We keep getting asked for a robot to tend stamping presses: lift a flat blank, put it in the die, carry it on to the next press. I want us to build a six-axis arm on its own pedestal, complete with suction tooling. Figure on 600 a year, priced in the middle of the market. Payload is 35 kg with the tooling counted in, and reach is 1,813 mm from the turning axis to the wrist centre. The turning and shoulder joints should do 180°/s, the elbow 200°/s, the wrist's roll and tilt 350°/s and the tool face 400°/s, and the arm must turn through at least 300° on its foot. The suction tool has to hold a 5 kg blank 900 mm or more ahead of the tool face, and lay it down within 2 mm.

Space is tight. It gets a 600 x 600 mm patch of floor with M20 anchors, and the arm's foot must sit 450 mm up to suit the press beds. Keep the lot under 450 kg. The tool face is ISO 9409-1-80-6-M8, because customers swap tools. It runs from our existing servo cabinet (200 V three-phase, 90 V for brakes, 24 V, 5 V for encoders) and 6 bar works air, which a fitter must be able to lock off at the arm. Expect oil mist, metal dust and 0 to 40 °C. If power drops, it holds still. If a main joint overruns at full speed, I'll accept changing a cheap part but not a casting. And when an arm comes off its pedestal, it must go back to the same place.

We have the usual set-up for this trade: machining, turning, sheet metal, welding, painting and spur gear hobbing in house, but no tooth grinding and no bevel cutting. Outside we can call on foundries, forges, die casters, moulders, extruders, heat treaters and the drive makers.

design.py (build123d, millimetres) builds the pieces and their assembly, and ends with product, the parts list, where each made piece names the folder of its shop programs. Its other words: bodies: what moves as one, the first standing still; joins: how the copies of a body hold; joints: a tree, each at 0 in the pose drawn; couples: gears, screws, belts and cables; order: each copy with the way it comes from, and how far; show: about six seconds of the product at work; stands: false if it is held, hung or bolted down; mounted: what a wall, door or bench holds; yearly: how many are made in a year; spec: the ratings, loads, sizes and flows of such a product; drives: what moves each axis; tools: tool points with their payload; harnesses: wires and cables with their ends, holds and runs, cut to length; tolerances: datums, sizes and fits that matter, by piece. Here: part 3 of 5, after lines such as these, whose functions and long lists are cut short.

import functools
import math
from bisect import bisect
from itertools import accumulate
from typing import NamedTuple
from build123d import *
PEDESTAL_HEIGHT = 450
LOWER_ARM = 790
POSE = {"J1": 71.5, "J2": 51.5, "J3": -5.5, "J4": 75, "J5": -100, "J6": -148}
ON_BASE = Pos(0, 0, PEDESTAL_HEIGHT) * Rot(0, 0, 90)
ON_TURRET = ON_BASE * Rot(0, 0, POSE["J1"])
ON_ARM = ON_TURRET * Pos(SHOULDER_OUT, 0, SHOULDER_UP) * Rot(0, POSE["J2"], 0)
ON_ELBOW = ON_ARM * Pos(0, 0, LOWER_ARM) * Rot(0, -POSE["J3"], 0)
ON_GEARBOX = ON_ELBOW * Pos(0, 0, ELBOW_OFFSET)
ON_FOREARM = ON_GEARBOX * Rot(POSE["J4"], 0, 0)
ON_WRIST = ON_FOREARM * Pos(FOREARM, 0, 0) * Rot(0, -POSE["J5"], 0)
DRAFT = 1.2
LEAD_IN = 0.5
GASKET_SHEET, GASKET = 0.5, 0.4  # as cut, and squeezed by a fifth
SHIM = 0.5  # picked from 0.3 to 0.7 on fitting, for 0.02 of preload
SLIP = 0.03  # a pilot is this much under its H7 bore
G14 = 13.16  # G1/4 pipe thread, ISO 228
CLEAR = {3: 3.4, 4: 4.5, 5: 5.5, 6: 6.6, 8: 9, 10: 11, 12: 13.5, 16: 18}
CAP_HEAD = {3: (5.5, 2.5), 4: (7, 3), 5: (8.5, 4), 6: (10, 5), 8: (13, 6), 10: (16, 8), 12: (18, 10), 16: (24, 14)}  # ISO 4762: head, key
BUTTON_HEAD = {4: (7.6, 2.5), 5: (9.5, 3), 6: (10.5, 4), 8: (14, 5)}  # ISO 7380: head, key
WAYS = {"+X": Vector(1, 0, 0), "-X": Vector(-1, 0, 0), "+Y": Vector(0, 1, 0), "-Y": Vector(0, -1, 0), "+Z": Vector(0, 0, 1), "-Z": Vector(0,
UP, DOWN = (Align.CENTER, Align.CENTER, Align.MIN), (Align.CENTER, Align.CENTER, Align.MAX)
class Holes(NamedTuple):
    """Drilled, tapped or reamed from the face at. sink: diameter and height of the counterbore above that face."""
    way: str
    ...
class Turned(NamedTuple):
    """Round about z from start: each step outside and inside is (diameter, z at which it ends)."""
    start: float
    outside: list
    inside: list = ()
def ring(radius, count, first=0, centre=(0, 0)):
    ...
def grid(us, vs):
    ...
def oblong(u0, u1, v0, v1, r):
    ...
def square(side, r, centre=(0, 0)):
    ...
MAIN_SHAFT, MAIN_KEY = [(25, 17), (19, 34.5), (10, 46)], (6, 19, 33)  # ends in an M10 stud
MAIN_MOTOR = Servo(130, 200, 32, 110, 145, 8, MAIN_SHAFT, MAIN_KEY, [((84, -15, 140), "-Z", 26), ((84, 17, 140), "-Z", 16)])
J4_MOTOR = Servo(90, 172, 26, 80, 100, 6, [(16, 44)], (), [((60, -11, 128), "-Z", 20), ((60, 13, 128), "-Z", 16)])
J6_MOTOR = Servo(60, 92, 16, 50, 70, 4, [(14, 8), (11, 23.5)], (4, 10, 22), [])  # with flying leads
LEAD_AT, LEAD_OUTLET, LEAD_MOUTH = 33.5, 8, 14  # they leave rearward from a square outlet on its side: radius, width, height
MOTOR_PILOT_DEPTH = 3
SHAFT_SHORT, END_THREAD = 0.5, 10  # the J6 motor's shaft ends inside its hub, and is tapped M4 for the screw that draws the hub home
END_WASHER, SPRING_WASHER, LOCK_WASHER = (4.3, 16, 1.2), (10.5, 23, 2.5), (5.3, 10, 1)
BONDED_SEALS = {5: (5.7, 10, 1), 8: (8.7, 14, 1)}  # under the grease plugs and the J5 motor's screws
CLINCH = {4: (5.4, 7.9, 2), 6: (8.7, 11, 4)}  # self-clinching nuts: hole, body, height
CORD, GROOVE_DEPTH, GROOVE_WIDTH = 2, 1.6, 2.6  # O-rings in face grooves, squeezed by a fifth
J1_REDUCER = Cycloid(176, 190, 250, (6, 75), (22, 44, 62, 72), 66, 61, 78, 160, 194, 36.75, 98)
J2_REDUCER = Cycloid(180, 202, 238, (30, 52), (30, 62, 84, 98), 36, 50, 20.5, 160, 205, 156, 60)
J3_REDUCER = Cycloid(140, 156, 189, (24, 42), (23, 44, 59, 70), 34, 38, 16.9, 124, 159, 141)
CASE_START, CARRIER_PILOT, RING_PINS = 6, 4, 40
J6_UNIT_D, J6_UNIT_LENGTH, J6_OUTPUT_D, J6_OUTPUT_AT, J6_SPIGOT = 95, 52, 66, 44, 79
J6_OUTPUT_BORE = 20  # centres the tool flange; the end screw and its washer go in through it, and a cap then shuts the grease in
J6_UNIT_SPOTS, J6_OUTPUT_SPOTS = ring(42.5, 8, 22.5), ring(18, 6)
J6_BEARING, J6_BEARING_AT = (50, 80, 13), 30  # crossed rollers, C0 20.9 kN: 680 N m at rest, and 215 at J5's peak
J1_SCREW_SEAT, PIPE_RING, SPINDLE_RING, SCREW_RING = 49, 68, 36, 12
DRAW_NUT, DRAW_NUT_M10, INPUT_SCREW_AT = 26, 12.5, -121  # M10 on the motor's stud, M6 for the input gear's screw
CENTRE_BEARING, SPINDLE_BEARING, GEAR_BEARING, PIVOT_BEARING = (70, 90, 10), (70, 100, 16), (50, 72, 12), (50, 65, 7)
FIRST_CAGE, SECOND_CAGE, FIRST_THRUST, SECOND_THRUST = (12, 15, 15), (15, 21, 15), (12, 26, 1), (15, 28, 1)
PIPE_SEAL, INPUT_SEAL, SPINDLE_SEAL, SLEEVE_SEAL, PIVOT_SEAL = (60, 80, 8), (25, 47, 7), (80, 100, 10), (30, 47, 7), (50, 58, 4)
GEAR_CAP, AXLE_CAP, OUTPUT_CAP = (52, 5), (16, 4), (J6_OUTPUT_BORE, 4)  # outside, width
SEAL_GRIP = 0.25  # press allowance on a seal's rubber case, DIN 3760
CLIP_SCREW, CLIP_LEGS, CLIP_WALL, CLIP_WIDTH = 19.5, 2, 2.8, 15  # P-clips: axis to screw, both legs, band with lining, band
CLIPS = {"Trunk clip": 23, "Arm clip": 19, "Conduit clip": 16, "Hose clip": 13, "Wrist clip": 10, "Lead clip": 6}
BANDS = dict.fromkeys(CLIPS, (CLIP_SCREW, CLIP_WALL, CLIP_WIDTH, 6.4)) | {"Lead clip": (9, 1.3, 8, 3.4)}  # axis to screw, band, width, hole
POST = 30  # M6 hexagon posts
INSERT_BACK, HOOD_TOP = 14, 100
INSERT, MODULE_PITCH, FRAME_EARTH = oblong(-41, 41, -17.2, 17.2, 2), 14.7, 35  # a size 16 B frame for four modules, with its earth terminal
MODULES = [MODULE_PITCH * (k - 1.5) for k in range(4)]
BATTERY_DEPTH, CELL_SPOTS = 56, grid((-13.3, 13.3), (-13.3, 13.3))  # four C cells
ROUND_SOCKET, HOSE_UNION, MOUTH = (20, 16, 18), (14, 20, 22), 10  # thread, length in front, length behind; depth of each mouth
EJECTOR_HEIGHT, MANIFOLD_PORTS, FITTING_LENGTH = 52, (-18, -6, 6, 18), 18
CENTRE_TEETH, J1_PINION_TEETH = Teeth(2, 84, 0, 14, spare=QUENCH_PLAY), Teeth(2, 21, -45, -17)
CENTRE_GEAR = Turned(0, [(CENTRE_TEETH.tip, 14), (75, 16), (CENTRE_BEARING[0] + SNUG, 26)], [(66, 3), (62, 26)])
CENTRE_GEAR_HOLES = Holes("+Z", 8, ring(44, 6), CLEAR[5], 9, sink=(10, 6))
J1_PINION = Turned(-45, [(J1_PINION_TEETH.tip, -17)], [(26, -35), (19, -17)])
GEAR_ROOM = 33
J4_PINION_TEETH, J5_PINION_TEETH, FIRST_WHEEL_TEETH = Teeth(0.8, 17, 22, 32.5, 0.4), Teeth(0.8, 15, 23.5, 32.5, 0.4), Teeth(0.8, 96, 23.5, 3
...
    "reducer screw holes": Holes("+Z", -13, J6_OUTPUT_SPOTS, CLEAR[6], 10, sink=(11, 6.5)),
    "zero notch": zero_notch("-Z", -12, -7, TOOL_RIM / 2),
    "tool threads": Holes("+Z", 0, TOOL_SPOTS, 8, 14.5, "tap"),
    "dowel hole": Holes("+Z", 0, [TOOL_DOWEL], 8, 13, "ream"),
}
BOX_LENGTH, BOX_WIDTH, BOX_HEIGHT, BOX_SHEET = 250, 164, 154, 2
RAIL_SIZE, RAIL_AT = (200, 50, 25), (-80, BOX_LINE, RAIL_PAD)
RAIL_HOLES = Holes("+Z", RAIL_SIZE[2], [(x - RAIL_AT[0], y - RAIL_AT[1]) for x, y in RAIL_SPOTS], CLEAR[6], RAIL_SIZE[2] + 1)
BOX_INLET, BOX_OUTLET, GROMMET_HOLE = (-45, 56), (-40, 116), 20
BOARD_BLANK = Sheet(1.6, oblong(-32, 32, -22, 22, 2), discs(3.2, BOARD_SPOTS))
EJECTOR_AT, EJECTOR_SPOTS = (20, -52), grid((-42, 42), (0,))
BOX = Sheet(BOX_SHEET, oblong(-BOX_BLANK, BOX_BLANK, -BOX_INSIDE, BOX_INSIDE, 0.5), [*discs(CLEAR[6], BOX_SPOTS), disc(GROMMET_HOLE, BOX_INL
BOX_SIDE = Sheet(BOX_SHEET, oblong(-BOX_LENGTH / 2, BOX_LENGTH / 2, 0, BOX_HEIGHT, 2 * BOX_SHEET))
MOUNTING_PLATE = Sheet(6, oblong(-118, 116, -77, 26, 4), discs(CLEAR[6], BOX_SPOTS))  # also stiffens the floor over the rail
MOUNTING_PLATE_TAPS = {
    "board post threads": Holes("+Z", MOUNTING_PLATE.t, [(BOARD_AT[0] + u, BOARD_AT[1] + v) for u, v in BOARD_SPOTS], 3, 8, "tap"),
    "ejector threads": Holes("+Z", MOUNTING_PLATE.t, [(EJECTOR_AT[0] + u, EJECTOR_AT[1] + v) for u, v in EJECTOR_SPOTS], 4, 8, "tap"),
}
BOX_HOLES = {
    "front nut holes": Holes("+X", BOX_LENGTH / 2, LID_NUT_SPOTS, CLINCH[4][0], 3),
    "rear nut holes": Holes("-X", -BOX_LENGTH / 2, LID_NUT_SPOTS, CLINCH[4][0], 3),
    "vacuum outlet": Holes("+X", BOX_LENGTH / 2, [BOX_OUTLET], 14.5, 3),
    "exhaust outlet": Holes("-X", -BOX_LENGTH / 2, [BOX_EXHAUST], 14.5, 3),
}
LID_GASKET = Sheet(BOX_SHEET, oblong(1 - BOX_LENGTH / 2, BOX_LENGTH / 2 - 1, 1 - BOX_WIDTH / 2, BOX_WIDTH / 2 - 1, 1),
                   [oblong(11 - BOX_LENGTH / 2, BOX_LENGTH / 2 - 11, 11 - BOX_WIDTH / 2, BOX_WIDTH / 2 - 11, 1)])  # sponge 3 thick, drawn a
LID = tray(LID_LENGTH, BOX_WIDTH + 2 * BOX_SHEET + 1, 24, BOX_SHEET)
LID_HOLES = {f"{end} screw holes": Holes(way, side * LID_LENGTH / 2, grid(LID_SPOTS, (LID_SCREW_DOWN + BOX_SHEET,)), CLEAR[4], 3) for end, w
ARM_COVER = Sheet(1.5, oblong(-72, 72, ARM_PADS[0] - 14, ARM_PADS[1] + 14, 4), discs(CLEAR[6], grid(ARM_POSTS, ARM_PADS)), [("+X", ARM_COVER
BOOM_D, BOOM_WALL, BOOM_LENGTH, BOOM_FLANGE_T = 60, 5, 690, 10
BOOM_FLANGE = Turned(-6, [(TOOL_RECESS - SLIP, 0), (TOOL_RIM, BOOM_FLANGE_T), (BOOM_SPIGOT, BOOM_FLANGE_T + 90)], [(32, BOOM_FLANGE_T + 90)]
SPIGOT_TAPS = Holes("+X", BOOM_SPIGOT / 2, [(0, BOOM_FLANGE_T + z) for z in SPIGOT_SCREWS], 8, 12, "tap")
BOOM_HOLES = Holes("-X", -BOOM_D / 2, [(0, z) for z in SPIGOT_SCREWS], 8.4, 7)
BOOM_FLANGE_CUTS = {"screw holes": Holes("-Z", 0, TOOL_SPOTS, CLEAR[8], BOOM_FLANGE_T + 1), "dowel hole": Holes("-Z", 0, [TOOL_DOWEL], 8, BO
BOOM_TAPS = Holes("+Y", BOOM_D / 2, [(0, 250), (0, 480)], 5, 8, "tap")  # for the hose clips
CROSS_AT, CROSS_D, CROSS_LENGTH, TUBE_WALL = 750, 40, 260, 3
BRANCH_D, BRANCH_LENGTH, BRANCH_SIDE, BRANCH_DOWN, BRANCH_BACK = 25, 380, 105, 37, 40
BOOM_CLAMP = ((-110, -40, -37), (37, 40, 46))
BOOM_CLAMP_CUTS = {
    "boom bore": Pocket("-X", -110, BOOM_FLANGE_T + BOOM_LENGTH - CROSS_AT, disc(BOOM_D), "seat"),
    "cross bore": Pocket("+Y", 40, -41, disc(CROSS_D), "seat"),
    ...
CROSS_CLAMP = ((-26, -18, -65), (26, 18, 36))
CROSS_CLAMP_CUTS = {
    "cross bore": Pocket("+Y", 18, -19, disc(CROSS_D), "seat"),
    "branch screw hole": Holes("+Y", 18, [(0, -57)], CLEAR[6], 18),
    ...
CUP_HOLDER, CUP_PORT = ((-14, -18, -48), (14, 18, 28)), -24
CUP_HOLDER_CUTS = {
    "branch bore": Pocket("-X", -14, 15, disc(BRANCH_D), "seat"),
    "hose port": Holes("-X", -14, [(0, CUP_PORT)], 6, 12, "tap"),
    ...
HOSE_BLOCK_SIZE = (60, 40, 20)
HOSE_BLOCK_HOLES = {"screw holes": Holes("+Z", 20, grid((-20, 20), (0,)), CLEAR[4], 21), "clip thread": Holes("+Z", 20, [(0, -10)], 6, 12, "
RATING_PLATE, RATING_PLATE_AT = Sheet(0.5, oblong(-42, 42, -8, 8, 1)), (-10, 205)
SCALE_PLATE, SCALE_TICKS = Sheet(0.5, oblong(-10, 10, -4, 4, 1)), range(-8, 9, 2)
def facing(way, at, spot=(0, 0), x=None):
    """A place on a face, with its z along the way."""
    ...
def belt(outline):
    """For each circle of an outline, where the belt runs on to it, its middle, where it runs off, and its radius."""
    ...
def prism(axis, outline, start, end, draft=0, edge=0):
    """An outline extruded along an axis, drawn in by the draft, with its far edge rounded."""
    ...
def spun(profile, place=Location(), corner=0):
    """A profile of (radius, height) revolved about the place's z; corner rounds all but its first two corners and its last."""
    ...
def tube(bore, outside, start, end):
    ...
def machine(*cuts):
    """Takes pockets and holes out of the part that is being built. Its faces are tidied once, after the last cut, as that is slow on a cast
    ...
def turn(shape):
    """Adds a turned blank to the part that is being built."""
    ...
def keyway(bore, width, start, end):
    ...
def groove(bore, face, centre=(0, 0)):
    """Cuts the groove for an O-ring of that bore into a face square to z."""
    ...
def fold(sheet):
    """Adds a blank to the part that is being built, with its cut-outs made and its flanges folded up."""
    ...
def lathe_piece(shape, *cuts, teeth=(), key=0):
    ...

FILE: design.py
def make_hollow_pivot():
    return lathe_piece(PIVOT, *PIVOT_CUTS.values())


def make_tool_flange():
    return lathe_piece(TOOL_FLANGE, *TOOL_FLANGE_CUTS.values())


def make_boom_flange():
    return lathe_piece(BOOM_FLANGE, *BOOM_FLANGE_CUTS.values(), SPIGOT_TAPS)


# ================================================================ sheet and plate
def sheet_piece(sheet, *cuts):
    with BuildPart() as piece:
        fold(sheet)
        machine(*cuts)
    return piece.part

def make_stop():
    return sheet_piece(STOP, STOP_HOLES)


def make_carrier_ring():
    return sheet_piece(CARRIER_RING)


def make_pedestal_foot():
    return sheet_piece(PEDESTAL_FOOT)


def make_pedestal_top():
    return sheet_piece(PEDESTAL_TOP, PEDESTAL_BED, PEDESTAL_TOP_TAPS, PEDESTAL_PINS)


def make_connector_panel():
    return sheet_piece(PANEL, *PANEL_TAPS.values())


def make_panel_gasket():
    return sheet_piece(PANEL_GASKET)


def make_panel_bracket():
    return sheet_piece(PANEL_BRACKET, PANEL_BRACKET_HOLE)


def make_clamp_plate():
    return sheet_piece(CLAMP_PLATE, CLAMP_PLATE_TAPS)


def make_arm_cover():
    return sheet_piece(ARM_COVER)


def make_elbow_bracket():
    return sheet_piece(BRACKET, BRACKET_HOLE)


def make_side_plate():
    return sheet_piece(SIDE_PLATE, SIDE_PLATE_TAPS)


def make_spindle_shim():
    return sheet_piece(SPINDLE_SHIM)


def make_pivot_shim():
    return sheet_piece(PIVOT_SHIM)


def make_mounting_plate():
    return sheet_piece(MOUNTING_PLATE, *MOUNTING_PLATE_TAPS.values())


def make_rating_plate():
    return sheet_piece(RATING_PLATE)


def make_cable_cover_gasket():
    return sheet_piece(CABLE_GASKET)


def make_valve_box():
    return sheet_piece(BOX, *BOX_HOLES.values())


def make_valve_box_side():
    return sheet_piece(BOX_SIDE)


def make_valve_box_lid():
    return sheet_piece(LID, *LID_HOLES.values())


def make_lid_gasket():
    return sheet_piece(LID_GASKET)


def scale_tick(u):
    """Where a tick of the zero scale begins and ends; the middle one is the long one."""
    return (u, -3.6), (u, 3 if u == 0 else 0)


def make_zero_scale():
    with BuildPart() as plate:
        fold(SCALE_PLATE)
        with BuildSketch(Plane.XY.offset(SCALE_PLATE.t)):
            for (u, start), (_, end) in map(scale_tick, SCALE_TICKS):
                with Locations((u, (start + end) / 2)):
                    Rectangle(0.2, end - start)
        extrude(amount=-0.3, mode=Mode.SUBTRACT)
    return plate.part


def make_terminal_board():
    return sheet_piece(BOARD_BLANK)


# ================================================================ sawn and milled pieces
def make_pedestal_column():
    with BuildPart() as column:
        with BuildSketch():
            RectangleRounded(COLUMN, COLUMN, COLUMN_CORNER)
            offset(amount=-COLUMN_WALL, mode=Mode.SUBTRACT)
        extrude(amount=COLUMN_LENGTH)
        machine(COLUMN_TAPS)
    return column.part


def sawn_tube(d, wall, length, *cuts):
    with BuildPart() as piece:
        Cylinder(d / 2, length, align=UP)
        Hole(d / 2 - wall)
        machine(*cuts)
    return piece.part


def make_boom():
    return sawn_tube(BOOM_D, BOOM_WALL, BOOM_LENGTH, BOOM_TAPS, BOOM_HOLES)


def make_neck_sleeve():
    return sawn_tube(SLEEVE_D, SLEEVE_WALL, SLEEVE_LENGTH, SLEEVE_NOTCH, *SLEEVE_HOLES)


def make_cross_tube():
    return sawn_tube(CROSS_D, TUBE_WALL, CROSS_LENGTH)


def make_branch_arm():
    return sawn_tube(BRANCH_D, TUBE_WALL, BRANCH_LENGTH)


def sawn_bar(size, *cuts):
    with BuildPart() as piece:
        Box(*size, align=UP)
        machine(*cuts)
    return piece.part


def make_box_rail():
    return sawn_bar(RAIL_SIZE, RAIL_HOLES)


def make_hose_block():
    return sawn_bar(HOSE_BLOCK_SIZE, *HOSE_BLOCK_HOLES.values())


def milled_block(corners, cuts):
    low, high = map(Vector, corners)
    with BuildPart() as piece:
        with Locations((low + high) / 2):
            Box(*(high - low))
        machine(*cuts.values())
    return piece.part


def make_boom_clamp():
    return milled_block(BOOM_CLAMP, BOOM_CLAMP_CUTS)


def make_cross_clamp():
    return milled_block(CROSS_CLAMP, CROSS_CLAMP_CUTS)


def make_cup_holder():
    return milled_block(CUP_HOLDER, CUP_HOLDER_CUTS)


# ================================================================ bought parts
def rod(d, start, end, spots=((0, 0),), mode=Mode.ADD):
    """Adds or takes out cylinders along z."""
    with Locations(*[(u, v, min(start, end)) for u, v in spots]):
        Cylinder(d / 2, abs(end - start), align=UP, mode=mode)


def bore(d, start, end, spots=((0, 0),)):
    rod(d, start, end, spots, Mode.SUBTRACT)


def flats(width, start, end, sides=6, mode=Mode.ADD):
    with BuildSketch(Plane.XY.offset(start)) as polygon:
        RegularPolygon(width / 2, sides, major_radius=False, rotation=180 / sides)
    extrude(polygon.sketch, end - start, mode=mode)


def make_cap_screw(d, length):
    head, key = CAP_HEAD[d]
    with BuildPart() as screw:
        add(spun([(0, -length), (d / 2 - 0.4, -length), (d / 2, 0.4 - length), (d / 2, 0), (head / 2, 0), (head / 2, 0.9 * d), (head / 2 - 0.1 * d, d), (0, d)]))
        flats(key, 0.45 * d, d, mode=Mode.SUBTRACT)
    return screw.part


def make_button_screw(d, length):
    head, key = BUTTON_HEAD[d]
    with BuildPart() as screw:
        with BuildSketch(Plane.XZ):
            with BuildLine():
                Polyline((0.4 * d, 0.55 * d), (0, 0.55 * d), (0, -length), (d / 2 - 0.4, -length), (d / 2, 0.4 - length), (d / 2, 0), (head / 2, 0), (head / 2, 0.08 * d))
                SagittaArc((0.4 * d, 0.55 * d), (head / 2, 0.08 * d), 0.05 * d)
            make_face()
        revolve(axis=Axis.Z)
        flats(key, 0.2 * d, d, mode=Mode.SUBTRACT)
    return screw.part


def make_washer(inside, outside, t):
    with BuildPart() as washer:
        rod(outside, 0, t)
        bore(inside, 0, t)
    return washer.part


def make_pinion_nut():
    with BuildPart() as nut:
        flats(16, 0, 8.4)
        bore(10, 0, 8.4)
    return nut.part


def make_clinch_nut(d):
    shank, body, height = CLINCH[d]
    with BuildPart() as nut:
        rod(body, 0, height)
        rod(shank, -0.9, 0)
        bore(d, -0.9, height)
    return nut.part


def make_draw_nut():
    with BuildPart() as nut:
        flats(16, -DRAW_NUT, 0)
        bore(10, -DRAW_NUT_M10, 0)
        bore(6, -DRAW_NUT, 0)
    return nut.part


def make_post(d, length, stud):
    with BuildPart() as post:
        flats(CAP_HEAD[d][0], 0, length)
        rod(d, -stud, 0)
        bore(d, length - 2.3 * d, length)
    return post.part


def make_dowel(d, length):
    with BuildPart() as dowel:
        rod(d, 0, length)
        chamfer(dowel.edges().filter_by(GeomType.CIRCLE), 0.1 * d)
    return dowel.part


def make_key(length):
    with BuildPart() as key:
        with BuildSketch(Plane.YZ):
            SlotOverall(length, KEY, rotation=90)
        extrude(amount=KEY)
    return key.part


def make_spring_pin(d, length):
    with BuildPart() as pin:
        add(make_dowel(d, length))
        bore(0.6 * d, 0, length)  # its slit is closed as fitted
    return pin.part


def make_eye_bolt():
    with BuildPart() as bolt:
        add(spun([(0, -17), (4.2, -17), (5, -16.2), (5, 0), (12.5, 0), (12.5, 3.4), (2.8, 7.5), (0, 7.5)]))
        with Locations(Location((0, 0, 22.7), (90, 0, 0))):
            Torus(17.5, 5)
    return bolt.part


def make_buffer_stud():
    with BuildPart() as stud:
        rod(BUFFER[0], 0, 2)
        rod(8, -BUFFER[2], 0)
    return stud.part


def make_buffer():
    with BuildPart() as buffer:
        rod(BUFFER[0], 2, BUFFER[1])
        fillet(buffer.edges().sort_by(Axis.Z)[-1], 6)
    return buffer.part


def make_end_cap(d, width):
    with BuildPart() as cap:
        turn(Turned(0, [(d + SEAL_GRIP, width)]))
        bore(d - 4, 2, width)
    return cap.part


def make_o_ring(inside):
    with BuildPart() as o_ring:
        Torus((inside + CORD) / 2, CORD / 2)
    return o_ring.part


def make_bearing_ring(size, inner):
    """The row of balls is one bead on the inner ring, which runs in the outer ring's groove"""
    inside, outside, width = size
    between, pitch, ball, gap = inside + 0.32 * (outside - inside), (inside + outside) / 2, (outside - inside) / 4, 0.4
    with BuildPart() as race:
        add(tube(*((inside, between) if inner else (between + gap, outside)), 0, width))
        chamfer(race.edges().filter_by(GeomType.CIRCLE).group_by(SortBy.RADIUS)[0 if inner else -1], 0.3)
        with Locations((0, 0, width / 2)):
            if inner:
                Torus(pitch / 2, ball / 2)
            else:
                Torus(pitch / 2, (ball + gap) / 2, mode=Mode.SUBTRACT)
    return race.part


def make_lip_seal(size):
    inside, outside, width = size
    section = [(0.93, 0), (1, 0.1), (1, 0.9), (0.93, 1), (0.76, 1), (0.72, 0.95), (0.72, 0.28), (0.3, 0.28), (0.25, 0.42), (0.34, 0.6), (0.34, 0.88), (0.2, 0.95), (0, 0.72), (0.17, 0.28), (0.18, 0)]
    with BuildPart() as seal:
        add(spun([((inside + a * (outside + SEAL_GRIP - inside)) / 2, b * width) for a, b in section]))
    return seal.part


def make_clip(piece):
    """A P-clip on z = 0: the bundle runs along y, the screw is at +x."""
    d, (screw_at, wall, width, hole) = CLIPS[piece], BANDS[piece]
    with BuildPart() as clip:
        with BuildSketch(Plane.XZ):
            Rectangle(screw_at + (width - 1) / 2, CLIP_LEGS, align=Align.MIN)
            with Locations((0, d / 2 + wall)):
                Circle(d / 2 + wall - 0.1)
                Circle(d / 2, mode=Mode.SUBTRACT)
        extrude(amount=width / 2, both=True)
        bore(hole, 0, CLIP_LEGS, [(screw_at, 0)])
    return clip.part


def make_motor_housing(motor):
    with BuildPart() as housing:
        Box(motor.frame, motor.frame, motor.flange, align=UP)
        Cylinder(motor.circle / 2 + motor.screw, motor.flange, align=UP, mode=Mode.INTERSECT)
        for start, end, under in ((motor.flange, 0.2 * motor.length, 0), (0.2 * motor.length, 0.72 * motor.length, 1), (0.72 * motor.length, motor.length, 0)):
            flats(motor.frame - 0.4 - under, start, end, 8)  # front shield, lamination pack, brake case
        rod(motor.pilot - SLIP, -MOTOR_PILOT_DEPTH, 0)
        for mouth, way, d in motor.sockets:
            reach = mouth[0] - motor.frame / 2 + 1 if way == "+X" else 1.3 * d
            with Locations(Plane(mouth, z_dir=WAYS[way])):
                Cylinder(d / 2, reach, align=DOWN)
            if way != "+X":  # an angled socket stands on a square foot
                with Locations(Vector(mouth) - WAYS[way] * (reach - d / 2 + 1)):
                    Box(mouth[0] - motor.frame / 2 + 1, d + 1, d, align=(Align.MAX, Align.CENTER, Align.CENTER))
        bore(0.88 * motor.frame, motor.flange, motor.length - 6)
        bore(motor.shaft[0][0] + 0.1, -MOTOR_PILOT_DEPTH, motor.length)  # its two ball bearings
        bore(motor.screw if motor.tapped else CLEAR[motor.screw], 0, motor.flange, motor.screws())
        if motor is J6_MOTOR:
            add(prism("Z", oblong(motor.frame / 2 - 2, LEAD_AT + LEAD_OUTLET / 2, -LEAD_OUTLET / 2, LEAD_OUTLET / 2, 3), motor.flange, LEAD_MOUTH))
        groove(motor.o_ring, 0)
    return housing.part


def make_motor_stator(motor):
    with BuildPart() as stator:
        rod(0.88 * motor.frame, 0.22 * motor.length, 0.62 * motor.length)
        rod(0.8 * motor.frame, 0.14 * motor.length, 0.7 * motor.length)  # end windings
        bore(0.52 * motor.frame, 0, motor.length)
    return stator.part


def make_motor_rotor(motor):
    with BuildPart() as rotor:
        rod(0.5 * motor.frame, 0.22 * motor.length, 0.62 * motor.length)
        for d, reach in motor.shaft:
            rod(d, -reach, motor.length + 3)
        if motor.key:
            width, start, end = motor.key
            with Locations((0, 0, -end)):
                Box(motor.shaft[1][0] / 2 + KEYWAY[width] - 0.3, width, end - start, align=(Align.MIN, Align.CENTER, Align.MIN))
        else:
            bore(SHANK_D, -reach, SHANK_LENGTH + 1 - reach)
            machine(Holes("+X", d / 2, [(0, SHANK_LENGTH / 2 - reach)], CROSS_PIN[0], d))
        if motor is J6_MOTOR:
            bore(4, -reach, END_THREAD - reach)
    return rotor.part


def make_motor_brake(motor):
    with BuildPart() as brake:
        rod(0.8 * motor.frame, 0.83 * motor.length, motor.length - 6)  # magnet with its springs
        rod(0.66 * motor.frame, 0.79 * motor.length, 0.83 * motor.length)  # disc
        rod(0.8 * motor.frame, 0.76 * motor.length, 0.79 * motor.length)  # end plate
        bore(motor.shaft[0][0] + 0.5, 0, motor.length)
    return brake.part


def make_motor_encoder(motor):
    with BuildPart() as encoder:
        rod(0.46 * motor.frame, motor.length, motor.length + motor.cap - 6)
        bore(motor.shaft[0][0] + 0.5, motor.length, motor.length + 4)
    return encoder.part


def make_motor_cap(motor):
    top = motor.length + motor.cap
    with BuildPart() as cap:
        flats(motor.frame - 0.4, motor.length, motor.length + 0.3 * motor.cap, 8)
        chamfer(cap.edges().group_by(Axis.Z)[-1], 0.12 * motor.cap)
        flats(0.6 * motor.frame, motor.length, top, 8)
        fillet(cap.edges().group_by(Axis.Z)[-1], 0.15 * motor.cap)
        with Locations((0.3 * motor.frame, 0, motor.length)):  # hood over the encoder's lead
            Box(0.26 * motor.frame, 0.22 * motor.frame, 0.75 * motor.cap, align=UP)
        bore(0.52 * motor.frame, motor.length, top - 3)
        corners, ledge = ring(0.41 * motor.frame, 4, 45), motor.length + 0.3 * motor.cap  # four sunk screw heads
        bore(0.07 * motor.frame, ledge - 2.5, top, corners)
        rod(0.052 * motor.frame, ledge - 2.5, ledge, corners)
    return cap.part


def crank_spots(unit):
    return ring(unit.crank_at, 3)


def post_spots(unit):
    return J1_CARRIER_SPOTS if unit is J1_REDUCER else ring(unit.crank_at + 6, 3, 60)


def main_bearing_levels(unit):
    return unit.levels[0] - 12, unit.levels[1] + 1.5


def make_reducer_case(unit, spots, hole):
    with BuildPart() as case:
        rod(unit.rim, *unit.flange)
        chamfer(case.edges().filter_by(GeomType.CIRCLE), 1)
        if unit is J1_REDUCER:
            rod(unit.body - SLIP, CASE_START, unit.flange[1] + CARRIER_PILOT)
            bore(hole, unit.flange[1] - 24, unit.flange[1], spots)
        else:
            rod(unit.body - SLIP, CASE_START, unit.levels[2] + 2)
            bore(hole, *unit.flange, spots)
        bore(unit.carrier + 0.6, 0, unit.levels[3] + 10)
        groove(unit.case_ring, unit.flange[1])
    return case.part


def make_reducer_carrier(unit, spots, screw):
    front, back, end, _ = unit.levels
    with BuildPart() as carrier:
        rod(unit.carrier - SLIP, 0, front)
        rod(22, front, back, post_spots(unit))
        rod(unit.carrier - SLIP, back, end)
        bore(unit.bore, 0, end)
        bore(12, front - 2, end, crank_spots(unit))
        for level in main_bearing_levels(unit):
            add(tube(unit.carrier - 12, unit.carrier + 1, level - 0.05, level + 10.05), mode=Mode.SUBTRACT)
        if unit is J1_REDUCER:
            bore(CLEAR[screw], 0, end, spots)
            bore(19, J1_SCREW_SEAT, end, spots)
            bore(5, 0, front, [J1_DRAIN])
            groove(PIPE_RING, 0)
            bore(4, 0, 10, PIPE_HOLES.spots)
        else:
            bore(screw, 0, front - 4, spots)
        if unit is J3_REDUCER:
            bore(CARRIER_PIN[0], 0, CARRIER_PIN[1] / 2, J3_CARRIER_PINS)
        groove(unit.carrier_ring, 0)
        if unit.inner_ring:
            groove(unit.inner_ring, 0)
    return carrier.part


def make_reducer_bearing(unit):
    return make_washer(unit.carrier - 11.9, unit.carrier + 0.6, 10)  # angular contact


def make_reducer_disc(unit):
    with BuildPart() as wheel:
        rod(unit.carrier - 1, 0, (unit.levels[1] - unit.levels[0]) / 2 - 1)
        bore(unit.bore + 2, 0, 20)
        bore(20, 0, 20, crank_spots(unit))
        bore(24.5, 0, 20, post_spots(unit))
    return wheel.part


def make_reducer_crank(unit):
    front, back, end, wheel = unit.levels
    with BuildPart() as crank:
        rod(12, front - 2, wheel)
        rod(20, front + 0.5, back - 0.5)  # two eccentrics
        rod(2 * unit.crank_at - unit.sun - 0.4, end + 1.5, wheel)
    return crank.part


def make_input_sleeve():
    top = CENTRE_GEAR_AT - J1_SEAT
    with BuildPart() as sleeve:
        turn(Turned(50, [(J1_REDUCER.bore - 0.1, J1_REDUCER.levels[2] + 0.1), (J1_REDUCER.sun, top - 12), (100, top), (CENTRE_GEAR.inside[0][0] - SLIP, top + 2.5)], [(62, top + 2.5)]))
        bore(5, top - 10, top, CENTRE_GEAR_HOLES.spots)
    return sleeve.part


def make_input_gear(unit, reach):
    (_, shoulder), (seat, end), _ = MAIN_SHAFT
    with BuildPart() as gear:
        rod(31, -end - DRAW_NUT - 7, -shoulder)
        rod(INPUT_SEAL[0], -reach, -shoulder)
        chamfer(gear.edges().sort_by(Axis.Z)[0], 1)
        rod(unit.sun, -reach - unit.levels[3], -shoulder)
        bore(seat, -end - DRAW_NUT - 0.5, 0)
        keyway(seat, MAIN_KEY[0], -end, -shoulder)
        bore(CLEAR[6], INPUT_SCREW_AT, 0)
        bore(10.6, -reach - unit.levels[3], INPUT_SCREW_AT)
    return gear.part


def make_strain_wave_housing():
    with BuildPart() as housing:
        rod(J6_SPIGOT - SLIP, -2, 0)
        Box(J6_MOTOR.frame + 1, J6_MOTOR.frame + 1, 4, mode=Mode.SUBTRACT)
        turn(Turned(0, [(J6_UNIT_D, J6_UNIT_LENGTH)], [(J6_MOTOR.pilot, 3.5), (18, 7), (J6_OUTPUT_D + 0.6, J6_UNIT_LENGTH)]))
        bore(J6_BEARING[1], J6_BEARING_AT, J6_BEARING_AT + J6_BEARING[2])
        bore(1.2, 0, J6_UNIT_LENGTH, [(J6_UNIT_D / 2, 0)])  # index line for the zero notches of J5 and J6
        bore(CLEAR[4], 0, J6_UNIT_LENGTH, J6_UNIT_SPOTS)
        bore(7.6, J6_UNIT_LENGTH - 5, J6_UNIT_LENGTH, J6_UNIT_SPOTS)
        bore(4, 0, 6.6, J6_MOTOR.screws())
    return housing.part


def make_flexspline():
    with BuildPart() as cup:
        turn(Turned(10, [(J6_OUTPUT_D - 0.5, J6_BEARING_AT - 0.1), (J6_BEARING[0], J6_OUTPUT_AT)]))
        bore(63, 10, 28)
        bore(J6_OUTPUT_BORE, 0, J6_OUTPUT_AT)
        bore(6, J6_OUTPUT_AT - 13, J6_OUTPUT_AT, J6_OUTPUT_SPOTS)
    return cup.part


def make_wave_generator():
    (_, shoulder), (seat, end) = J6_MOTOR.shaft
    with BuildPart() as generator:
        turn(Turned(shoulder, [(24, 11), (62.6, 21), (24, end + SHAFT_SHORT)], [(seat, end + SHAFT_SHORT)]))
        keyway(seat, J6_MOTOR.key[0], shoulder, end + SHAFT_SHORT)
    return generator.part


def make_socket_housing():
    with BuildPart() as housing:
        add(prism("Z", oblong(-56.5, 56.5, -21.5, 21.5, 4), 0, 5))
        add(prism("Z", oblong(-46.5, 46.5, -21.5, 21.5, 5), 5, 27))
        add(prism("Z", INSERT, 0, 27), mode=Mode.SUBTRACT)
        bore(CLEAR[4], 0, 5, [(u - MAIN_SOCKET[0], v - MAIN_SOCKET[1]) for u, v in MAIN_SOCKET_SPOTS])
        with Locations((-48.5, 0, 26), (48.5, 0, 26)):  # locking levers
            Box(3.6, 18, 30)
        with Locations((-47, 0, 16), (47, 0, 16)):
            Box(4, 8, 8)
    return housing.part


def make_socket_insert():
    with BuildPart() as insert:
        add(prism("Z", INSERT, 2, 20))
        with Locations(*[(u, 0, -INSERT_BACK) for u in MODULES]):
            Box(MODULE_PITCH - 0.3, 34, INSERT_BACK + 27, align=UP)
        with Locations((FRAME_EARTH, 0, -INSERT_BACK)):
            Box(8, 10, INSERT_BACK + 2, align=UP)
    return insert.part


def make_hood():
    with BuildPart() as hood:
        add(prism("Z", oblong(-46.5, 46.5, -21.5, 21.5, 5), 27, 42))
        add(prism("Z", oblong(-45, 45, -20.5, 20.5, 14), 42, HOOD_TOP, 3, 9))
        with Locations(facing("-Y", -15, (0, HOOD_TOP - 28))):  # gland
            Cylinder(15, 26, align=UP)
    return hood.part


def make_panel_socket(d, out, back):
    """A bulkhead socket or hose union, threaded d behind the panel."""
    with BuildPart() as socket:
        flats(d + 4, 0, 4)
        rod(d, -back, out)
        bore(0.58 * d, out - MOUTH, out)
        bore(0.58 * d, -back, MOUTH - back)
        bore(0.35 * d, -back, out)
    return socket.part


def make_lock_nut(d):
    with BuildPart() as nut:
        flats(d + 4, 0, 4)
        bore(d, 0, 4)
    return nut.part


def make_socket_cap():
    with BuildPart() as cap:
        rod(34, 5, 28)
        fillet(cap.edges().sort_by(Axis.Z)[-1], 6)
        bore(20, 5, 16)
    return cap.part


def make_battery_case():
    with BuildPart() as case:
        add(battery_flange(0, 2))
        add(prism("Z", square(56, 4), 0, -BATTERY_DEPTH))
        bore(26, 2, -48, CELL_SPOTS)
    return case.part


def battery_flange(start, end, edge=0):
    with BuildPart() as flange:
        add(prism("Z", oblong(-41, 41, -31, 31, 6), start, end, edge=edge))
        bore(CLEAR[4], start, end, [(u - BATTERY[0], 0) for u, _ in BATTERY_SPOTS])
    return flange.part


def make_battery_lid():
    return battery_flange(2, 5, 2)


def make_cell():
    with BuildPart() as cell:
        rod(25.6, -48, 0.5)
        rod(7, 0.5, 2)
    return cell.part


def make_lock_out_valve():
    with BuildPart() as valve:
        add(prism("Z", oblong(-33, 33, -20, 20, 4), 0, 8))
        add(prism("Z", oblong(-17, 17, -45, 45, 6), 0, 58, edge=4))
        rod(16, 58, 110)
        add(prism("Z", [(0, -62, 12), (0, 0, 18), (0, 62, 12), (0, 0, 18)], 60, 88, edge=6))  # handle
        bore(CLEAR[6], 0, 8, [(u, 0) for u, _ in COLUMN_TAPS.spots])
        machine(Holes("-Y", -45, [(0, 30)], 15, 12))  # inlet, G3/8, for the works' air line
    return valve.part


def make_ejector():
    with BuildPart() as ejector:
        add(prism("Z", oblong(-49, 49, -11, 11, 3), 0, 6))
        add(prism("Z", oblong(-35, 35, -11, 11, 2), 6, EJECTOR_HEIGHT))
        with Locations((-26, 0, EJECTOR_HEIGHT), (-10, 0, EJECTOR_HEIGHT)):  # suction and blow-off solenoids
            Box(14, 20, 18, align=UP)
        bore(CLEAR[4], 0, 6, EJECTOR_SPOTS)
    return ejector.part


def make_silencer():
    with BuildPart() as silencer:
        rod(0.58 * HOSE_UNION[0], 1 - MOUTH, 0)  # its stem, drawn at the size of the union's mouth that grips it
        rod(13, 0, 22)
        bore(5, 1 - MOUTH, 19)
    return silencer.part


def make_grommet():
    with BuildPart() as grommet:
        turn(Turned(-2, [(25, 0), (GROMMET_HOLE, BOX_SHEET), (25, BOX_SHEET + 2)], [(15, BOX_SHEET + 2)]))
    return grommet.part


def make_blanking_cap(hole, head):
    with BuildPart() as cap:
        turn(Turned(-8, [(hole - 0.5, -5), (hole + PLUG_GRIP, 0), (hole + 5, head)], [(hole - 5, head)]))
        rod(hole, 0, head)
    return cap.part


def make_tube_plug(d):
    with BuildPart() as plug:
        turn(Turned(-12, [(d - 2 * TUBE_WALL - 0.5, -6), (d - 2 * TUBE_WALL + PLUG_GRIP, 0), (d, 3)], [(d - 2 * TUBE_WALL - 4, 3)]))
        rod(d - 2, 0, 3)
    return plug.part


def make_manifold():
    with BuildPart() as manifold:
        add(prism("Z", oblong(-12, 12, -37, 37, 3), 0, 22))
        bore(CLEAR[4], 0, 22, [(0, v) for _, v in BOOM_CLAMP_CUTS["manifold threads"].spots])
        machine(Holes("+X", 12, grid(MANIFOLD_PORTS, (11,)), 6, 12), Holes("-X", -12, [(0, 11)], 8, 10))
        with Locations((0, 0, 11)):
            Box(6, 44, 7, mode=Mode.SUBTRACT)
    return manifold.part


def make_hose_fitting():
    with BuildPart() as fitting:
        rod(6, -6, 0)
        flats(12, 0, 5)
        rod(11, 5, FITTING_LENGTH)
        bore(3, -6, FITTING_LENGTH)
        bore(6.1, 4, FITTING_LENGTH)
    return fitting.part


def make_cup_fitting():
    with BuildPart() as fitting:
        rod(G14, 0, 9.5)
        flats(17, -6, 0)
        rod(11, -14, -6)
        bore(6, -14, 9.5)
    return fitting.part


def make_suction_cup():
    outside = [(8.3, -6), (8.3, -14), (23, -22), (23, -24), (14.3, -32), (25, -43)]
    with BuildPart() as cup:
        add(spun(outside + [(r - 2.8, z) for r, z in outside[::-1]]))
    return cup.part


# ================================================================ where each copy stands, and on which body
PLACES, SCREWS = {}, {}
FLIP = Rot(180, 0, 0)
SQUEEZED = Pos(0, 0, (GASKET - GASKET_SHEET) / 2)


def stand(piece, body, *places):
    PLACES.setdefault(piece, []).extend((body, place) for place in places)


def screw(piece, standard, body, frame, way, at, spots):
    """Screws whose heads bear on a face."""
    SCREWS[piece] = standard
    stand(piece, body, *[frame * facing(way, at, spot) for spot in spots])


def screw_in(piece, standard, body, frame, holes, over=0):
    """Screws in a set of holes, their heads so far over the holes' face."""
    screw(piece, standard, body, frame, holes.way, holes.at + (over if holes.way[0] == "+" else -over), holes.spots)


def sealing_screws(piece, d, standard, body, frame, holes):
    """Screws on bonded seals."""
    stand(f"Bonded seal M{d}", body, *[frame * facing(holes.way, holes.at, spot) for spot in holes.spots])
    screw_in(piece, standard, body, frame, holes, BONDED_SEALS[d][2])


def up(z):
    return Pos(0, 0, z)


def motor(piece, body, place, rotor_body, rotor_place):
    for part in ("housing", "stator", "brake", "encoder", "cap"):
        stand(f"{piece} {part}", body, place)
    stand(f"{piece} rotor", rotor_body, rotor_place)


def reducer(axis, unit, carrier_body, carrier, case_body, case):
    stand(f"{axis} reducer case", case_body, case)
    stand(f"{axis} reducer bearing", case_body, *[case * up(level) for level in main_bearing_levels(unit)])
    stand(f"{axis} reducer carrier", carrier_body, carrier)
    stand(f"{axis} reducer disc", carrier_body, carrier * up(unit.levels[0] + 0.5), carrier * up((unit.levels[0] + unit.levels[1]) / 2 + 0.5))
    for k, spot in enumerate(crank_spots(unit), 1):
        stand(f"{axis} reducer crank", f"J2 crank {k}" if unit is J2_REDUCER else carrier_body, carrier * Pos(*spot))
    stand(f"{axis} carrier O-ring", carrier_body, carrier * up(GROOVE_DEPTH / 2))
    if unit.inner_ring:
        stand(f"{axis} inner O-ring", carrier_body, carrier * up(GROOVE_DEPTH / 2))
    stand(f"{axis} case O-ring", case_body, case * up(unit.flange[1] - GROOVE_DEPTH / 2))

def bearing(piece, housing_body, shaft_body, place):
    stand(f"{piece} outer ring", housing_body, place)
    stand(f"{piece} inner ring", shaft_body, place)


def clip(piece, body, place, size="M6x10"):
    """A P-clip with its screw; gives the hold that it makes on a harness."""
    screw_at, wall, _, _ = BANDS[piece]
    stand(piece, body, place)
    screw(f"Clip screw {size}", f"ISO4762 {size}", body, place, "+Z", CLIP_LEGS, [(screw_at, 0)])
    return {"by": f"{piece}-{len(PLACES[piece])}", "at": at(place, 0, 0, CLIPS[piece] / 2 + wall), "along": along(place, "+Y")}


def on_shelf(bracket, hole, body):
    """Sets a clinch nut under a bracket's shelf, and gives the place of the clip over it."""
    (x, z), = hole.spots
    stand("Bracket nut", body, bracket * facing("-Y", -BRACKET.t, (x, z)))
    return bracket * facing("+Y", 0, (x - CLIP_SCREW, z))


def bulkhead(piece, body, place, wall):
    stand(piece, body, place)
    stand(f"{piece} nut", body, place * up(-wall) * FLIP)


def at(frame, *p):
    return [round(v, 3) for v in (frame * Pos(*p)).position]


def along(frame, way):
    return [round(v, 7) for v in (frame * Pos(WAYS[way])).position - frame.position]


def meshed(teeth, centre, angle, mate, mate_centre):
    """The angle at which a gear stands so that its teeth fall between those of the one that it meshes with."""
    line = math.degrees(math.atan2(mate_centre[1] - centre[1], mate_centre[0] - centre[0]))
    return line + 180 + 180 / mate.count - (angle - line) * teeth.count / mate.count


def gear_train(axis, body, room, output_teeth, output_angle, pinion_teeth, spots, lines, head=Location()):
    """Places two countershafts on their axles and a pinion in a gear room; spots are the output's, the second's, the first's and the motor's, and head is the wall that the axles' heads lie in."""
    second = meshed(output_teeth, spots[0], output_angle, SECOND_SHAFT_TEETH, spots[1])
    first = meshed(SECOND_WHEEL_TEETH, spots[1], second, FIRST_SHAFT_TEETH, spots[2])
    pinion = meshed(FIRST_WHEEL_TEETH, spots[2], first, pinion_teeth, spots[3])
    places = {name: room * Pos(*spot) * Rot(0, 0, angle) for name, spot, angle in zip(("second", "first", "rotor"), spots[1:], (second, first, pinion))}
    for name, line, cage, key, (seat, middle, _) in zip(("Second", "First"), lines, (SECOND_CAGE, FIRST_CAGE), ("Key", "Short key"), (SECOND_KEY, FIRST_KEY)):
        centre = room * Pos(*spots[1 if name == "Second" else 2])
        axle = centre * Rot(0, 0, line + 90) * Pos(-ECCENTRIC, 0) * head
        stand(f"{name} axle", body, axle)
        screw_in("Axle screw", "ISO4762 M4x45", body, axle, AXLE_CUTS["screw hole"])
        stand(f"{name} thrust washer", body, centre * up(SHAFT_END), centre)
        stand(f"{name} needle cage", body, centre * up(SHAFT_END - cage[2]), centre * up(SHAFT_START))
        for part in ("shaft", "wheel"):
            stand(f"{name} {part}", f"{axis} {name.lower()}", places[name.lower()])
        stand(key, f"{axis} {name.lower()}", places[name.lower()] * Pos(seat / 2 - KEY_SUNK, 0, middle))
    stand(f"{axis} pinion", f"{axis} rotor", places["rotor"])
    return places


def flank_scale(body, frame, outline, k, y):
    """A zero scale on the straight flank after an outline's circle k; gives its angle from z."""
    arcs = belt(outline)
    start, end = Vector(arcs[k][2]), Vector(arcs[(k + 1) % len(arcs)][0])
    middle, run = (start + end) / 2, (end - start).normalized()
    flank = Plane((middle.X, 0, middle.Y), x_dir=(-run.X, 0, -run.Y), z_dir=(run.Y, 0, -run.X)).location
    stand("Zero scale", body, frame * flank * Rot(DRAFT, 0, 0) * Pos(0, y))
    return math.degrees(math.atan2(middle.X, middle.Y))


# Pedestal and base
WORLD = Location()
ON_COLUMN = up(PEDESTAL_FOOT.t)
ON_VALVE = ON_COLUMN * facing("-X", -COLUMN / 2, (0, VALVE_UP))
ON_PANEL = ON_BASE * facing("-X", PANEL_FACE - GASKET, x="-Y")
ON_SOCKET, ON_BATTERY, ON_AIR_INLET = (ON_PANEL * Pos(*spot, PANEL.t) for spot in (MAIN_SOCKET, BATTERY, AIR_INLET))
ON_PANEL_BRACKETS = [ON_PANEL * Pos(*spot) * Rot(0, 180, 0) for spot in PANEL_BRACKETS_AT]
stand("Pedestal foot", "base", WORLD)
stand("Pedestal column", "base", ON_COLUMN)
stand("Pedestal top", "base", up(PEDESTAL_HEIGHT - PEDESTAL_FACE))
stand("Datum pin", "base", *[Pos(*spot, PEDESTAL_HEIGHT - PEDESTAL_FACE) for spot in PEDESTAL_PINS.spots])
stand("Lock-out valve", "base", ON_VALVE)
screw_in("Valve screw", "ISO4762 M6x16", "base", ON_COLUMN, COLUMN_TAPS, 8)
stand("Base", "base", ON_BASE)
stand("Foot washer", "base", *[ON_BASE * Pos(*spot, FOOT_HEIGHT - 2) for spot in FOOT_SPOTS])
screw_in("Foot screw", "ISO4762 M16x45", "base", ON_BASE, BASE_CUTS["foot spot faces"], 3)
stand("Stop", "base", ON_BASE * facing("+X", STOP_SEAT))
screw_in("Stop screw", "ISO4762 M12x40", "base", ON_BASE, BASE_CUTS["stop threads"], STOP.t)
stand("Panel gasket", "base", ON_PANEL * up(-GASKET) * SQUEEZED)
stand("Connector panel", "base", ON_PANEL)
stand("Rating plate", "base", ON_PANEL * Pos(*RATING_PLATE_AT, PANEL.t))
screw("Panel screw", "ISO4762 M5x16", "base", ON_PANEL, "+Z", PANEL.t + LOCK_WASHER[2], PANEL_SPOTS)
for part in ("Socket housing", "Socket insert", "Hood"):
    stand(part, "base", ON_SOCKET)
stand("Battery case", "base", ON_BATTERY)
stand("Battery lid", "base", ON_BATTERY)
stand("Battery cell", "base", *[ON_BATTERY * Pos(*spot) for spot in CELL_SPOTS])
screw("Socket screw", "ISO4762 M4x10", "base", ON_PANEL, "+Z", PANEL.t + 5, MAIN_SOCKET_SPOTS + BATTERY_SPOTS)
bulkhead("User socket", "base", ON_PANEL * Pos(*USER_SOCKET, PANEL.t), PANEL.t)
stand("User socket cap", "base", ON_PANEL * Pos(*USER_SOCKET, PANEL.t))
bulkhead("Hose union", "base", ON_AIR_INLET, PANEL.t)
# Serrated washers bite through the coat, and so lead the earth from its screw through the panel to the base.
stand("Earth lock washer", "base", ON_PANEL * Pos(*EARTH_STUD, -1), *[ON_PANEL * Pos(*spot, PANEL.t) for spot in PANEL_SPOTS])
screw("Earth screw", "ISO4762 M5x8", "base", ON_PANEL, "-Z", -1, [EARTH_STUD])
for place in ON_PANEL_BRACKETS:
    stand("Panel bracket", "base", place)
    screw("Panel bracket screw", "ISO4762 M5x8", "base", place, "+Z", PANEL_BRACKET.t, BRACKET_FOOT)

# J1: the reducer's carrier stands on the base, its case turns with the turret
ON_J1_CARRIER = ON_BASE * up(J1_SEAT)
ON_CENTRE_GEAR = ON_TURRET * up(CENTRE_GEAR_AT)
ON_J1_MOTOR = ON_TURRET * facing("+Z", TURRET_DECK, J1_INPUT, "+Y")
ON_J1_ROTOR = ON_TURRET * Pos(*J1_INPUT, TURRET_DECK) * Rot(0, 0, meshed(CENTRE_TEETH, (0, 0), 0, J1_PINION_TEETH, J1_INPUT))
reducer("J1", J1_REDUCER, "base", ON_J1_CARRIER, "turret", ON_TURRET * up(J1_SEAT))
screw("J1 carrier screw", "ISO4762 M12x70", "base", ON_J1_CARRIER, "+Z", J1_SCREW_SEAT, J1_CARRIER_SPOTS)
stand("Pipe O-ring", "base", ON_J1_CARRIER * up(GROOVE_DEPTH / 2))
stand("Cable pipe", "base", ON_J1_CARRIER)
screw_in("Pipe screw", "ISO4762 M4x12", "base", ON_J1_CARRIER, PIPE_HOLES)
stand("J1 reducer input", "J1 centre", ON_TURRET * up(J1_SEAT))
stand("Centre gear", "J1 centre", ON_CENTRE_GEAR)
screw_in("Centre gear screw", "ISO4762 M5x16", "J1 centre", ON_CENTRE_GEAR, CENTRE_GEAR_HOLES)
bearing("Centre bearing", "turret", "J1 centre", ON_CENTRE_GEAR * up(CENTRE_GEAR.outside[1][1]))
stand("Turret", "turret", ON_TURRET)
screw_in("Turret screw", "ISO4762 M10x45", "turret", ON_TURRET, TURRET_CUTS["reducer screw counterbores"])
stand("Screw O-ring", "turret", *[ON_TURRET * Pos(*spot, TURRET_SOLE + GROOVE_DEPTH / 2) for spot in WET_SPOTS])
stand("Input seal", "turret", ON_TURRET * facing("-Y", INPUT_SEAL_AT, SHOULDER))
for thread in (TURRET_CUTS["rear buffer thread"], TURRET_CUTS["front buffer thread"]):
    for part in ("Buffer stud", "Buffer"):
        stand(part, "turret", ON_TURRET * facing(thread.way, thread.at, thread.spots[0]))
stand("Pipe seal", "turret", ON_TURRET * up(PIPE_SEAL_AT) * FLIP)
stand("Dog", "turret", ON_TURRET * Pos(-DOG_AT, 0, TURRET_SOLE) * FLIP)
screw_in("Dog screw", "ISO4762 M8x65", "turret", ON_TURRET, TURRET_CUTS["dog thread"], DOG_SUNK + DOG_HEIGHT)
motor("Main motor", "turret", ON_J1_MOTOR, "J1 rotor", ON_J1_ROTOR)
stand("J1 pinion", "J1 rotor", ON_J1_ROTOR)
stand("Pinion washer", "J1 rotor", ON_J1_ROTOR * up(J1_PINION.inside[0][1] - SPRING_WASHER[2]))
stand("Pinion nut", "J1 rotor", ON_J1_ROTOR * up(J1_PINION.inside[0][1] - SPRING_WASHER[2] - 8.4))
stand("Clamp plate", "turret", ON_TURRET * up(TURRET_DECK))
screw_in("Plate screw", "ISO4762 M6x16", "turret", ON_TURRET, TURRET_CUTS["clamp plate threads"], CLAMP_PLATE.t)
for thread in (TURRET_CUTS["rear eye bolt thread"], TURRET_CUTS["upper eye bolt thread"]):
    stand("Eye bolt", "turret", ON_TURRET * Pos(*thread.spots[0], thread.at))

# J2 and J3: both cases are screwed into the lower arm
ON_J2_MOTOR = ON_TURRET * facing("+Y", J2_MOTOR_SEAT, SHOULDER, "-Z")
ON_J3_MOTOR = ON_ELBOW * facing("+Y", J3_MOTOR_SEAT, x="-Z")
ON_J2_CASE, ON_J3_CASE = ON_ARM * facing("-Y", J2_SEAT), ON_ARM * facing("-Y", J3_SEAT, ELBOW)
ON_ARM_COVER = ON_ARM * facing("+Y", ARM_PAD_FACE - POST - ARM_COVER.t, x="-X")
stand("Lower arm", "lower arm", ON_ARM)
for z, d in CORE_HOLES:
    stand("Large core hole cap" if d == LARGE_CAP_HOLE else "Core hole cap", "lower arm", ON_ARM * facing("+Y", ARM_FACE, (0, z)))
reducer("J2", J2_REDUCER, "turret", ON_TURRET * facing("-Y", J2_SEAT, SHOULDER), "lower arm", ON_J2_CASE)
reducer("J3", J3_REDUCER, "elbow", ON_ELBOW * facing("-Y", J3_SEAT), "lower arm", ON_J3_CASE)
screw("J2 case screw", "ISO4762 M8x35", "lower arm", ON_J2_CASE, "-Z", J2_REDUCER.flange[0], J2_CASE_SPOTS)
screw("J3 case screw", "ISO4762 M8x30", "lower arm", ON_J3_CASE, "-Z", J3_REDUCER.flange[0], J3_CASE_SPOTS)
screw_in("J2 carrier screw", "ISO4762 M12x45", "turret", ON_TURRET, TURRET_CUTS["carrier screw spot faces"])
stand("Carrier dowel", "elbow", *[ON_ELBOW * facing("+Y", J3_SEAT - CARRIER_PIN[1] / 2, spot) for spot in J3_CARRIER_PINS])
stand("Carrier ring", "elbow", ON_ELBOW * facing("+Y", CARRIER_RING_AT))
screw("J3 carrier screw", "ISO4762 M10x40", "elbow", ON_ELBOW, "+Y", CARRIER_RING_AT + CARRIER_RING.t, J3_CARRIER_SPOTS)
motor("Main motor", "turret", ON_J2_MOTOR, "J2 rotor", ON_J2_MOTOR)
motor("J3 motor", "elbow", ON_J3_MOTOR, "J3 rotor", ON_J3_MOTOR)
for axis, place in (("J2", ON_J2_MOTOR), ("J3", ON_J3_MOTOR)):
    stand(f"{axis} reducer input", f"{axis} rotor", place)
    stand("Draw nut", f"{axis} rotor", place * up(-MAIN_SHAFT[1][1]))
    screw("Input gear screw", "ISO4762 M6x70", f"{axis} rotor", place, "-Z", INPUT_SCREW_AT, [(0, 0)])
for body, place in (("turret", ON_J1_MOTOR), ("turret", ON_J2_MOTOR), ("elbow", ON_J3_MOTOR)):
    stand("Motor O-ring", body, place * up(GROOVE_DEPTH / 2))
    screw("Motor screw", "ISO4762 M8x25", body, place, "+Z", MAIN_MOTOR.flange, MAIN_MOTOR.screws())
stand("Post", "lower arm", *[ON_ARM * facing("-Y", ARM_PAD_FACE, spot) for spot in grid(ARM_POSTS, ARM_PADS)])
stand("Arm cover", "lower arm", ON_ARM_COVER)
screw("Arm cover screw", "ISO7380 M6x10", "lower arm", ON_ARM_COVER, "-Z", 0, [(-x, z) for x, z in grid(ARM_POSTS, ARM_PADS)])
flank_scale("turret", ON_TURRET, UPRIGHT, 4, -70)
stand("Zero scale", "lower arm", ON_ARM * facing("+X", SCALE_LUG_FACE, (SCALE_LUG_TOP - 7, SCALE_LUG_AT), "+Z"))
J3_SCALE_ANGLE = flank_scale("elbow", ON_ELBOW, ELBOW_BLOCK, 2, -58)
stand("Zero scale", "lower arm", ON_ARM * up(LOWER_ARM) * Rot(0, J3_SCALE_ANGLE, 0) * facing("+Y", J3_RIM, (0, 98), "-X"))

# J4: three spur stages from the motor on the elbow casing to the forearm's spindle
ON_J4_MOTOR = ON_GEARBOX * facing("-X", J4_MOTOR_SEAT, J4_INPUT, "-Z")
ON_J4_OUTPUT, ON_SPINDLE = ON_FOREARM * facing("+X", J4_LID), ON_FOREARM * facing("+X", 0)
ON_ELBOW_BRACKET = ON_ELBOW * facing("-Y", J3_SEAT - CARRIER_PILOT, ELBOW_BRACKET_AT)
ON_ELBOW_STOP, ON_SLEEVE = ON_ELBOW * facing("-Y", J3_SEAT - CARRIER_PILOT, ELBOW_STOP_AT), ON_SPINDLE * up(SLEEVE_AT)
ON_TOOL_SOCKET = ON_GEARBOX * facing("+Y", SIDE_PAD + SIDE_PLATE.t, TOOL_SOCKET)
J4_TRAIN = gear_train("J4", "elbow", ON_GEARBOX * facing("+X", J4_LID), J4_OUTPUT_TEETH, POSE["J4"], J4_PINION_TEETH, [(0, 0), J4_SECOND, J4_FIRST, J4_INPUT], J4_LINES, up(GEAR_ROOM) * FLIP)
stand("Elbow casing", "elbow", ON_ELBOW)
stand("Eye bolt", "elbow", ON_ELBOW * facing("-X", EYE_FACE, EYE_AT, "+Z"))
stand("Elbow stop", "elbow", ON_ELBOW_STOP)
stand("Elbow buffer", "elbow", ON_ELBOW_STOP * up(ELBOW_STOP.outside[1][1]))
screw_in("Elbow stop screw", "ISO4762 M8x20", "elbow", ON_ELBOW, ELBOW_CUTS["stop screw hole"])
stand("Gear housing", "elbow", ON_GEARBOX)
stand("Axle cap", "elbow", *[ON_GEARBOX * facing("-X", J4_CAP_SEAT + AXLE_CAP[1], spot) for spot in J4_AXLES])
stand("Housing dowel", "elbow", *[ON_GEARBOX * facing("+X", J4_LID - 7, spot) for spot in GEARBOX_DOWELS])
screw_in("Housing screw", "ISO4762 M6x50", "elbow", ON_GEARBOX, GEARBOX_CUTS["screw counterbores"])
motor("J4 motor", "elbow", ON_J4_MOTOR, "J4 rotor", J4_TRAIN["rotor"] * up(J4_MOTOR_SEAT - J4_LID) * FLIP)
stand("Pinion pin", "J4 rotor", J4_TRAIN["rotor"] * facing("+X", -CROSS_PIN[1] / 2, J4_PINION_HOLE.spots[0]))
stand("J4 motor O-ring", "elbow", ON_J4_MOTOR * up(GROOVE_DEPTH / 2))
screw("J4 motor screw", "ISO4762 M6x20", "elbow", ON_J4_MOTOR, "+Z", J4_MOTOR.flange, J4_MOTOR.screws())
for level in (REAR_BEARING_AT, FRONT_BEARING_AT):
    bearing("Spindle bearing", "elbow", "forearm", ON_SPINDLE * up(level))
stand("Spindle seal", "elbow", ON_GEARBOX * facing("-X", NOSE_FACE - LEAD_IN))
stand("Sleeve seal", "elbow", ON_GEARBOX * facing("+X", J4_LID - 7.5))
stand("Spindle", "forearm", ON_SPINDLE)
screw_in("Forearm screw", "ISO4762 M6x25", "forearm", ON_SPINDLE, SPINDLE_CUTS["forearm screw counterbores"])
stand("Neck sleeve", "forearm", ON_SLEEVE)
for holes in SLEEVE_HOLES:
    screw_in("Sleeve screw", "ISO7380 M4x8", "forearm", ON_SLEEVE, holes)
stand("Spindle O-ring", "forearm", ON_SPINDLE * up(SPINDLE.start + GROOVE_DEPTH / 2))
stand("Spindle shim", "forearm", ON_SPINDLE * up(REAR_BEARING_AT - SHIM))
stand("Gear dowel", "forearm", *[ON_SPINDLE * Pos(*spot, SPINDLE.start - 8) for spot in SPINDLE_PINS])
stand("J4 output gear", "forearm", ON_J4_OUTPUT)
screw_in("J4 gear screw", "ISO4762 M8x25", "forearm", ON_J4_OUTPUT, J4_OUTPUT_CUTS["screw holes"])
stand("Elbow bracket", "elbow", ON_ELBOW_BRACKET)
screw("Elbow bracket screw", "ISO7380 M5x12", "elbow", ON_ELBOW_BRACKET, "+Z", BRACKET.t, ELBOW_BRACKET_FOOT)
stand("Side plate", "elbow", ON_GEARBOX * facing("-Y", SIDE_PAD + SIDE_PLATE.t))
screw("Plate screw", "ISO4762 M6x16", "elbow", ON_GEARBOX, "+Y", SIDE_PAD + SIDE_PLATE.t, SIDE_PLATE_SPOTS)
bulkhead("User socket", "elbow", ON_TOOL_SOCKET, SIDE_PLATE.t)
stand("User socket cap", "elbow", ON_TOOL_SOCKET)

# J5: the same countershafts in the forearm's side
ON_J5_MOTOR = ON_FOREARM * facing("+Y", -FORK_GAP, J5_INPUT, "-X")
ON_J5_OUTPUT, ON_PIVOT = ON_WRIST * facing("+Y", J5_LID), ON_WRIST * facing("+Y", 0)
ON_HOSE_BLOCK = ON_FOREARM * facing("+Y", CABLE_COVER_TOP - 1, HOSE_BLOCK_AT)
J5_TRAIN = gear_train("J5", "forearm", ON_FOREARM * facing("+Y", J5_LID), J5_OUTPUT_TEETH, -POSE["J5"], J5_PINION_TEETH, [J5_AXIS, J5_SECOND, J5_FIRST, J5_INPUT], J5_LINES)
for part in ("Forearm", "Gear cover", "Cable cover"):
    stand(part, "forearm", ON_FOREARM)
stand("Axle cap", "forearm", *[ON_FOREARM * facing("+Y", J5_CAP_SEAT - AXLE_CAP[1], spot) for spot in J5_AXLES])
stand("Cover dowel", "forearm", *[ON_FOREARM * facing("-Y", J5_LID + 5.5, spot) for spot in GEAR_COVER_DOWELS])
stand("Cable cover gasket", "forearm", ON_FOREARM * facing("-Y", CABLE_FACE + GASKET) * SQUEEZED)
screw_in("Gear cover screw", "ISO4762 M4x12", "forearm", ON_FOREARM, GEAR_COVER_CUTS["screw holes"])
screw_in("Neck screw", "ISO7380 M5x6", "forearm", ON_FOREARM, FOREARM_CUTS["equipment threads"])
screw_in("Cable cover screw", "ISO4762 M4x12", "forearm", ON_FOREARM, CABLE_COVER_CUTS["screw holes"])
motor("J5 motor", "forearm", ON_J5_MOTOR, "J5 rotor", J5_TRAIN["rotor"] * up(-FORK_GAP - J5_LID))
stand("Pinion pin", "J5 rotor", J5_TRAIN["rotor"] * facing("+X", -CROSS_PIN[1] / 2, J5_PINION_HOLE.spots[0]))
stand("J5 motor O-ring", "forearm", ON_J5_MOTOR * up(GROOVE_DEPTH / 2))
sealing_screws("J5 motor screw", 5, "ISO4762 M5x16", "forearm", ON_FOREARM, FOREARM_CUTS["motor screw holes"])
for piece, size, way, face in (("Gear bearing", GEAR_BEARING, "-Y", J5_FLOOR), ("Pivot bearing", PIVOT_BEARING, "+Y", CABLE_FACE)):
    seat = ON_FOREARM * facing(way, face, J5_AXIS) * up(-size[2])
    bearing(piece, "forearm", "wrist", seat)
    stand("Pivot seal", "forearm", seat * up(-PIVOT_SEAL[2] - 0.4))
stand("Post", "forearm", ON_FOREARM * facing("+Y", -FORK_GAP, (FOREARM_CLIP[0], CLIP_SCREW)))
stand("Hose block", "forearm", ON_HOSE_BLOCK)
screw_in("Hose block screw", "ISO4762 M4x25", "forearm", ON_HOSE_BLOCK, HOSE_BLOCK_HOLES["screw holes"])
stand("J5 output gear", "wrist", ON_J5_OUTPUT)
stand("Gear dowel", "wrist", *[ON_WRIST * facing("-Y", 8 - PIVOT_SEAT, spot) for spot in HUB_PINS])
screw_in("J5 gear screw", "ISO4762 M8x40", "wrist", ON_J5_OUTPUT, J5_OUTPUT_CUTS["screw holes"])
stand("Gear cap", "wrist", ON_J5_OUTPUT * up(J5_OUTPUT.start))
stand("Pivot shim", "wrist", ON_PIVOT * up(CABLE_FACE))
stand("Hollow pivot", "wrist", ON_PIVOT)
screw_in("Pivot screw", "ISO4762 M5x25", "wrist", ON_PIVOT, PIVOT_CUTS["screw holes"])
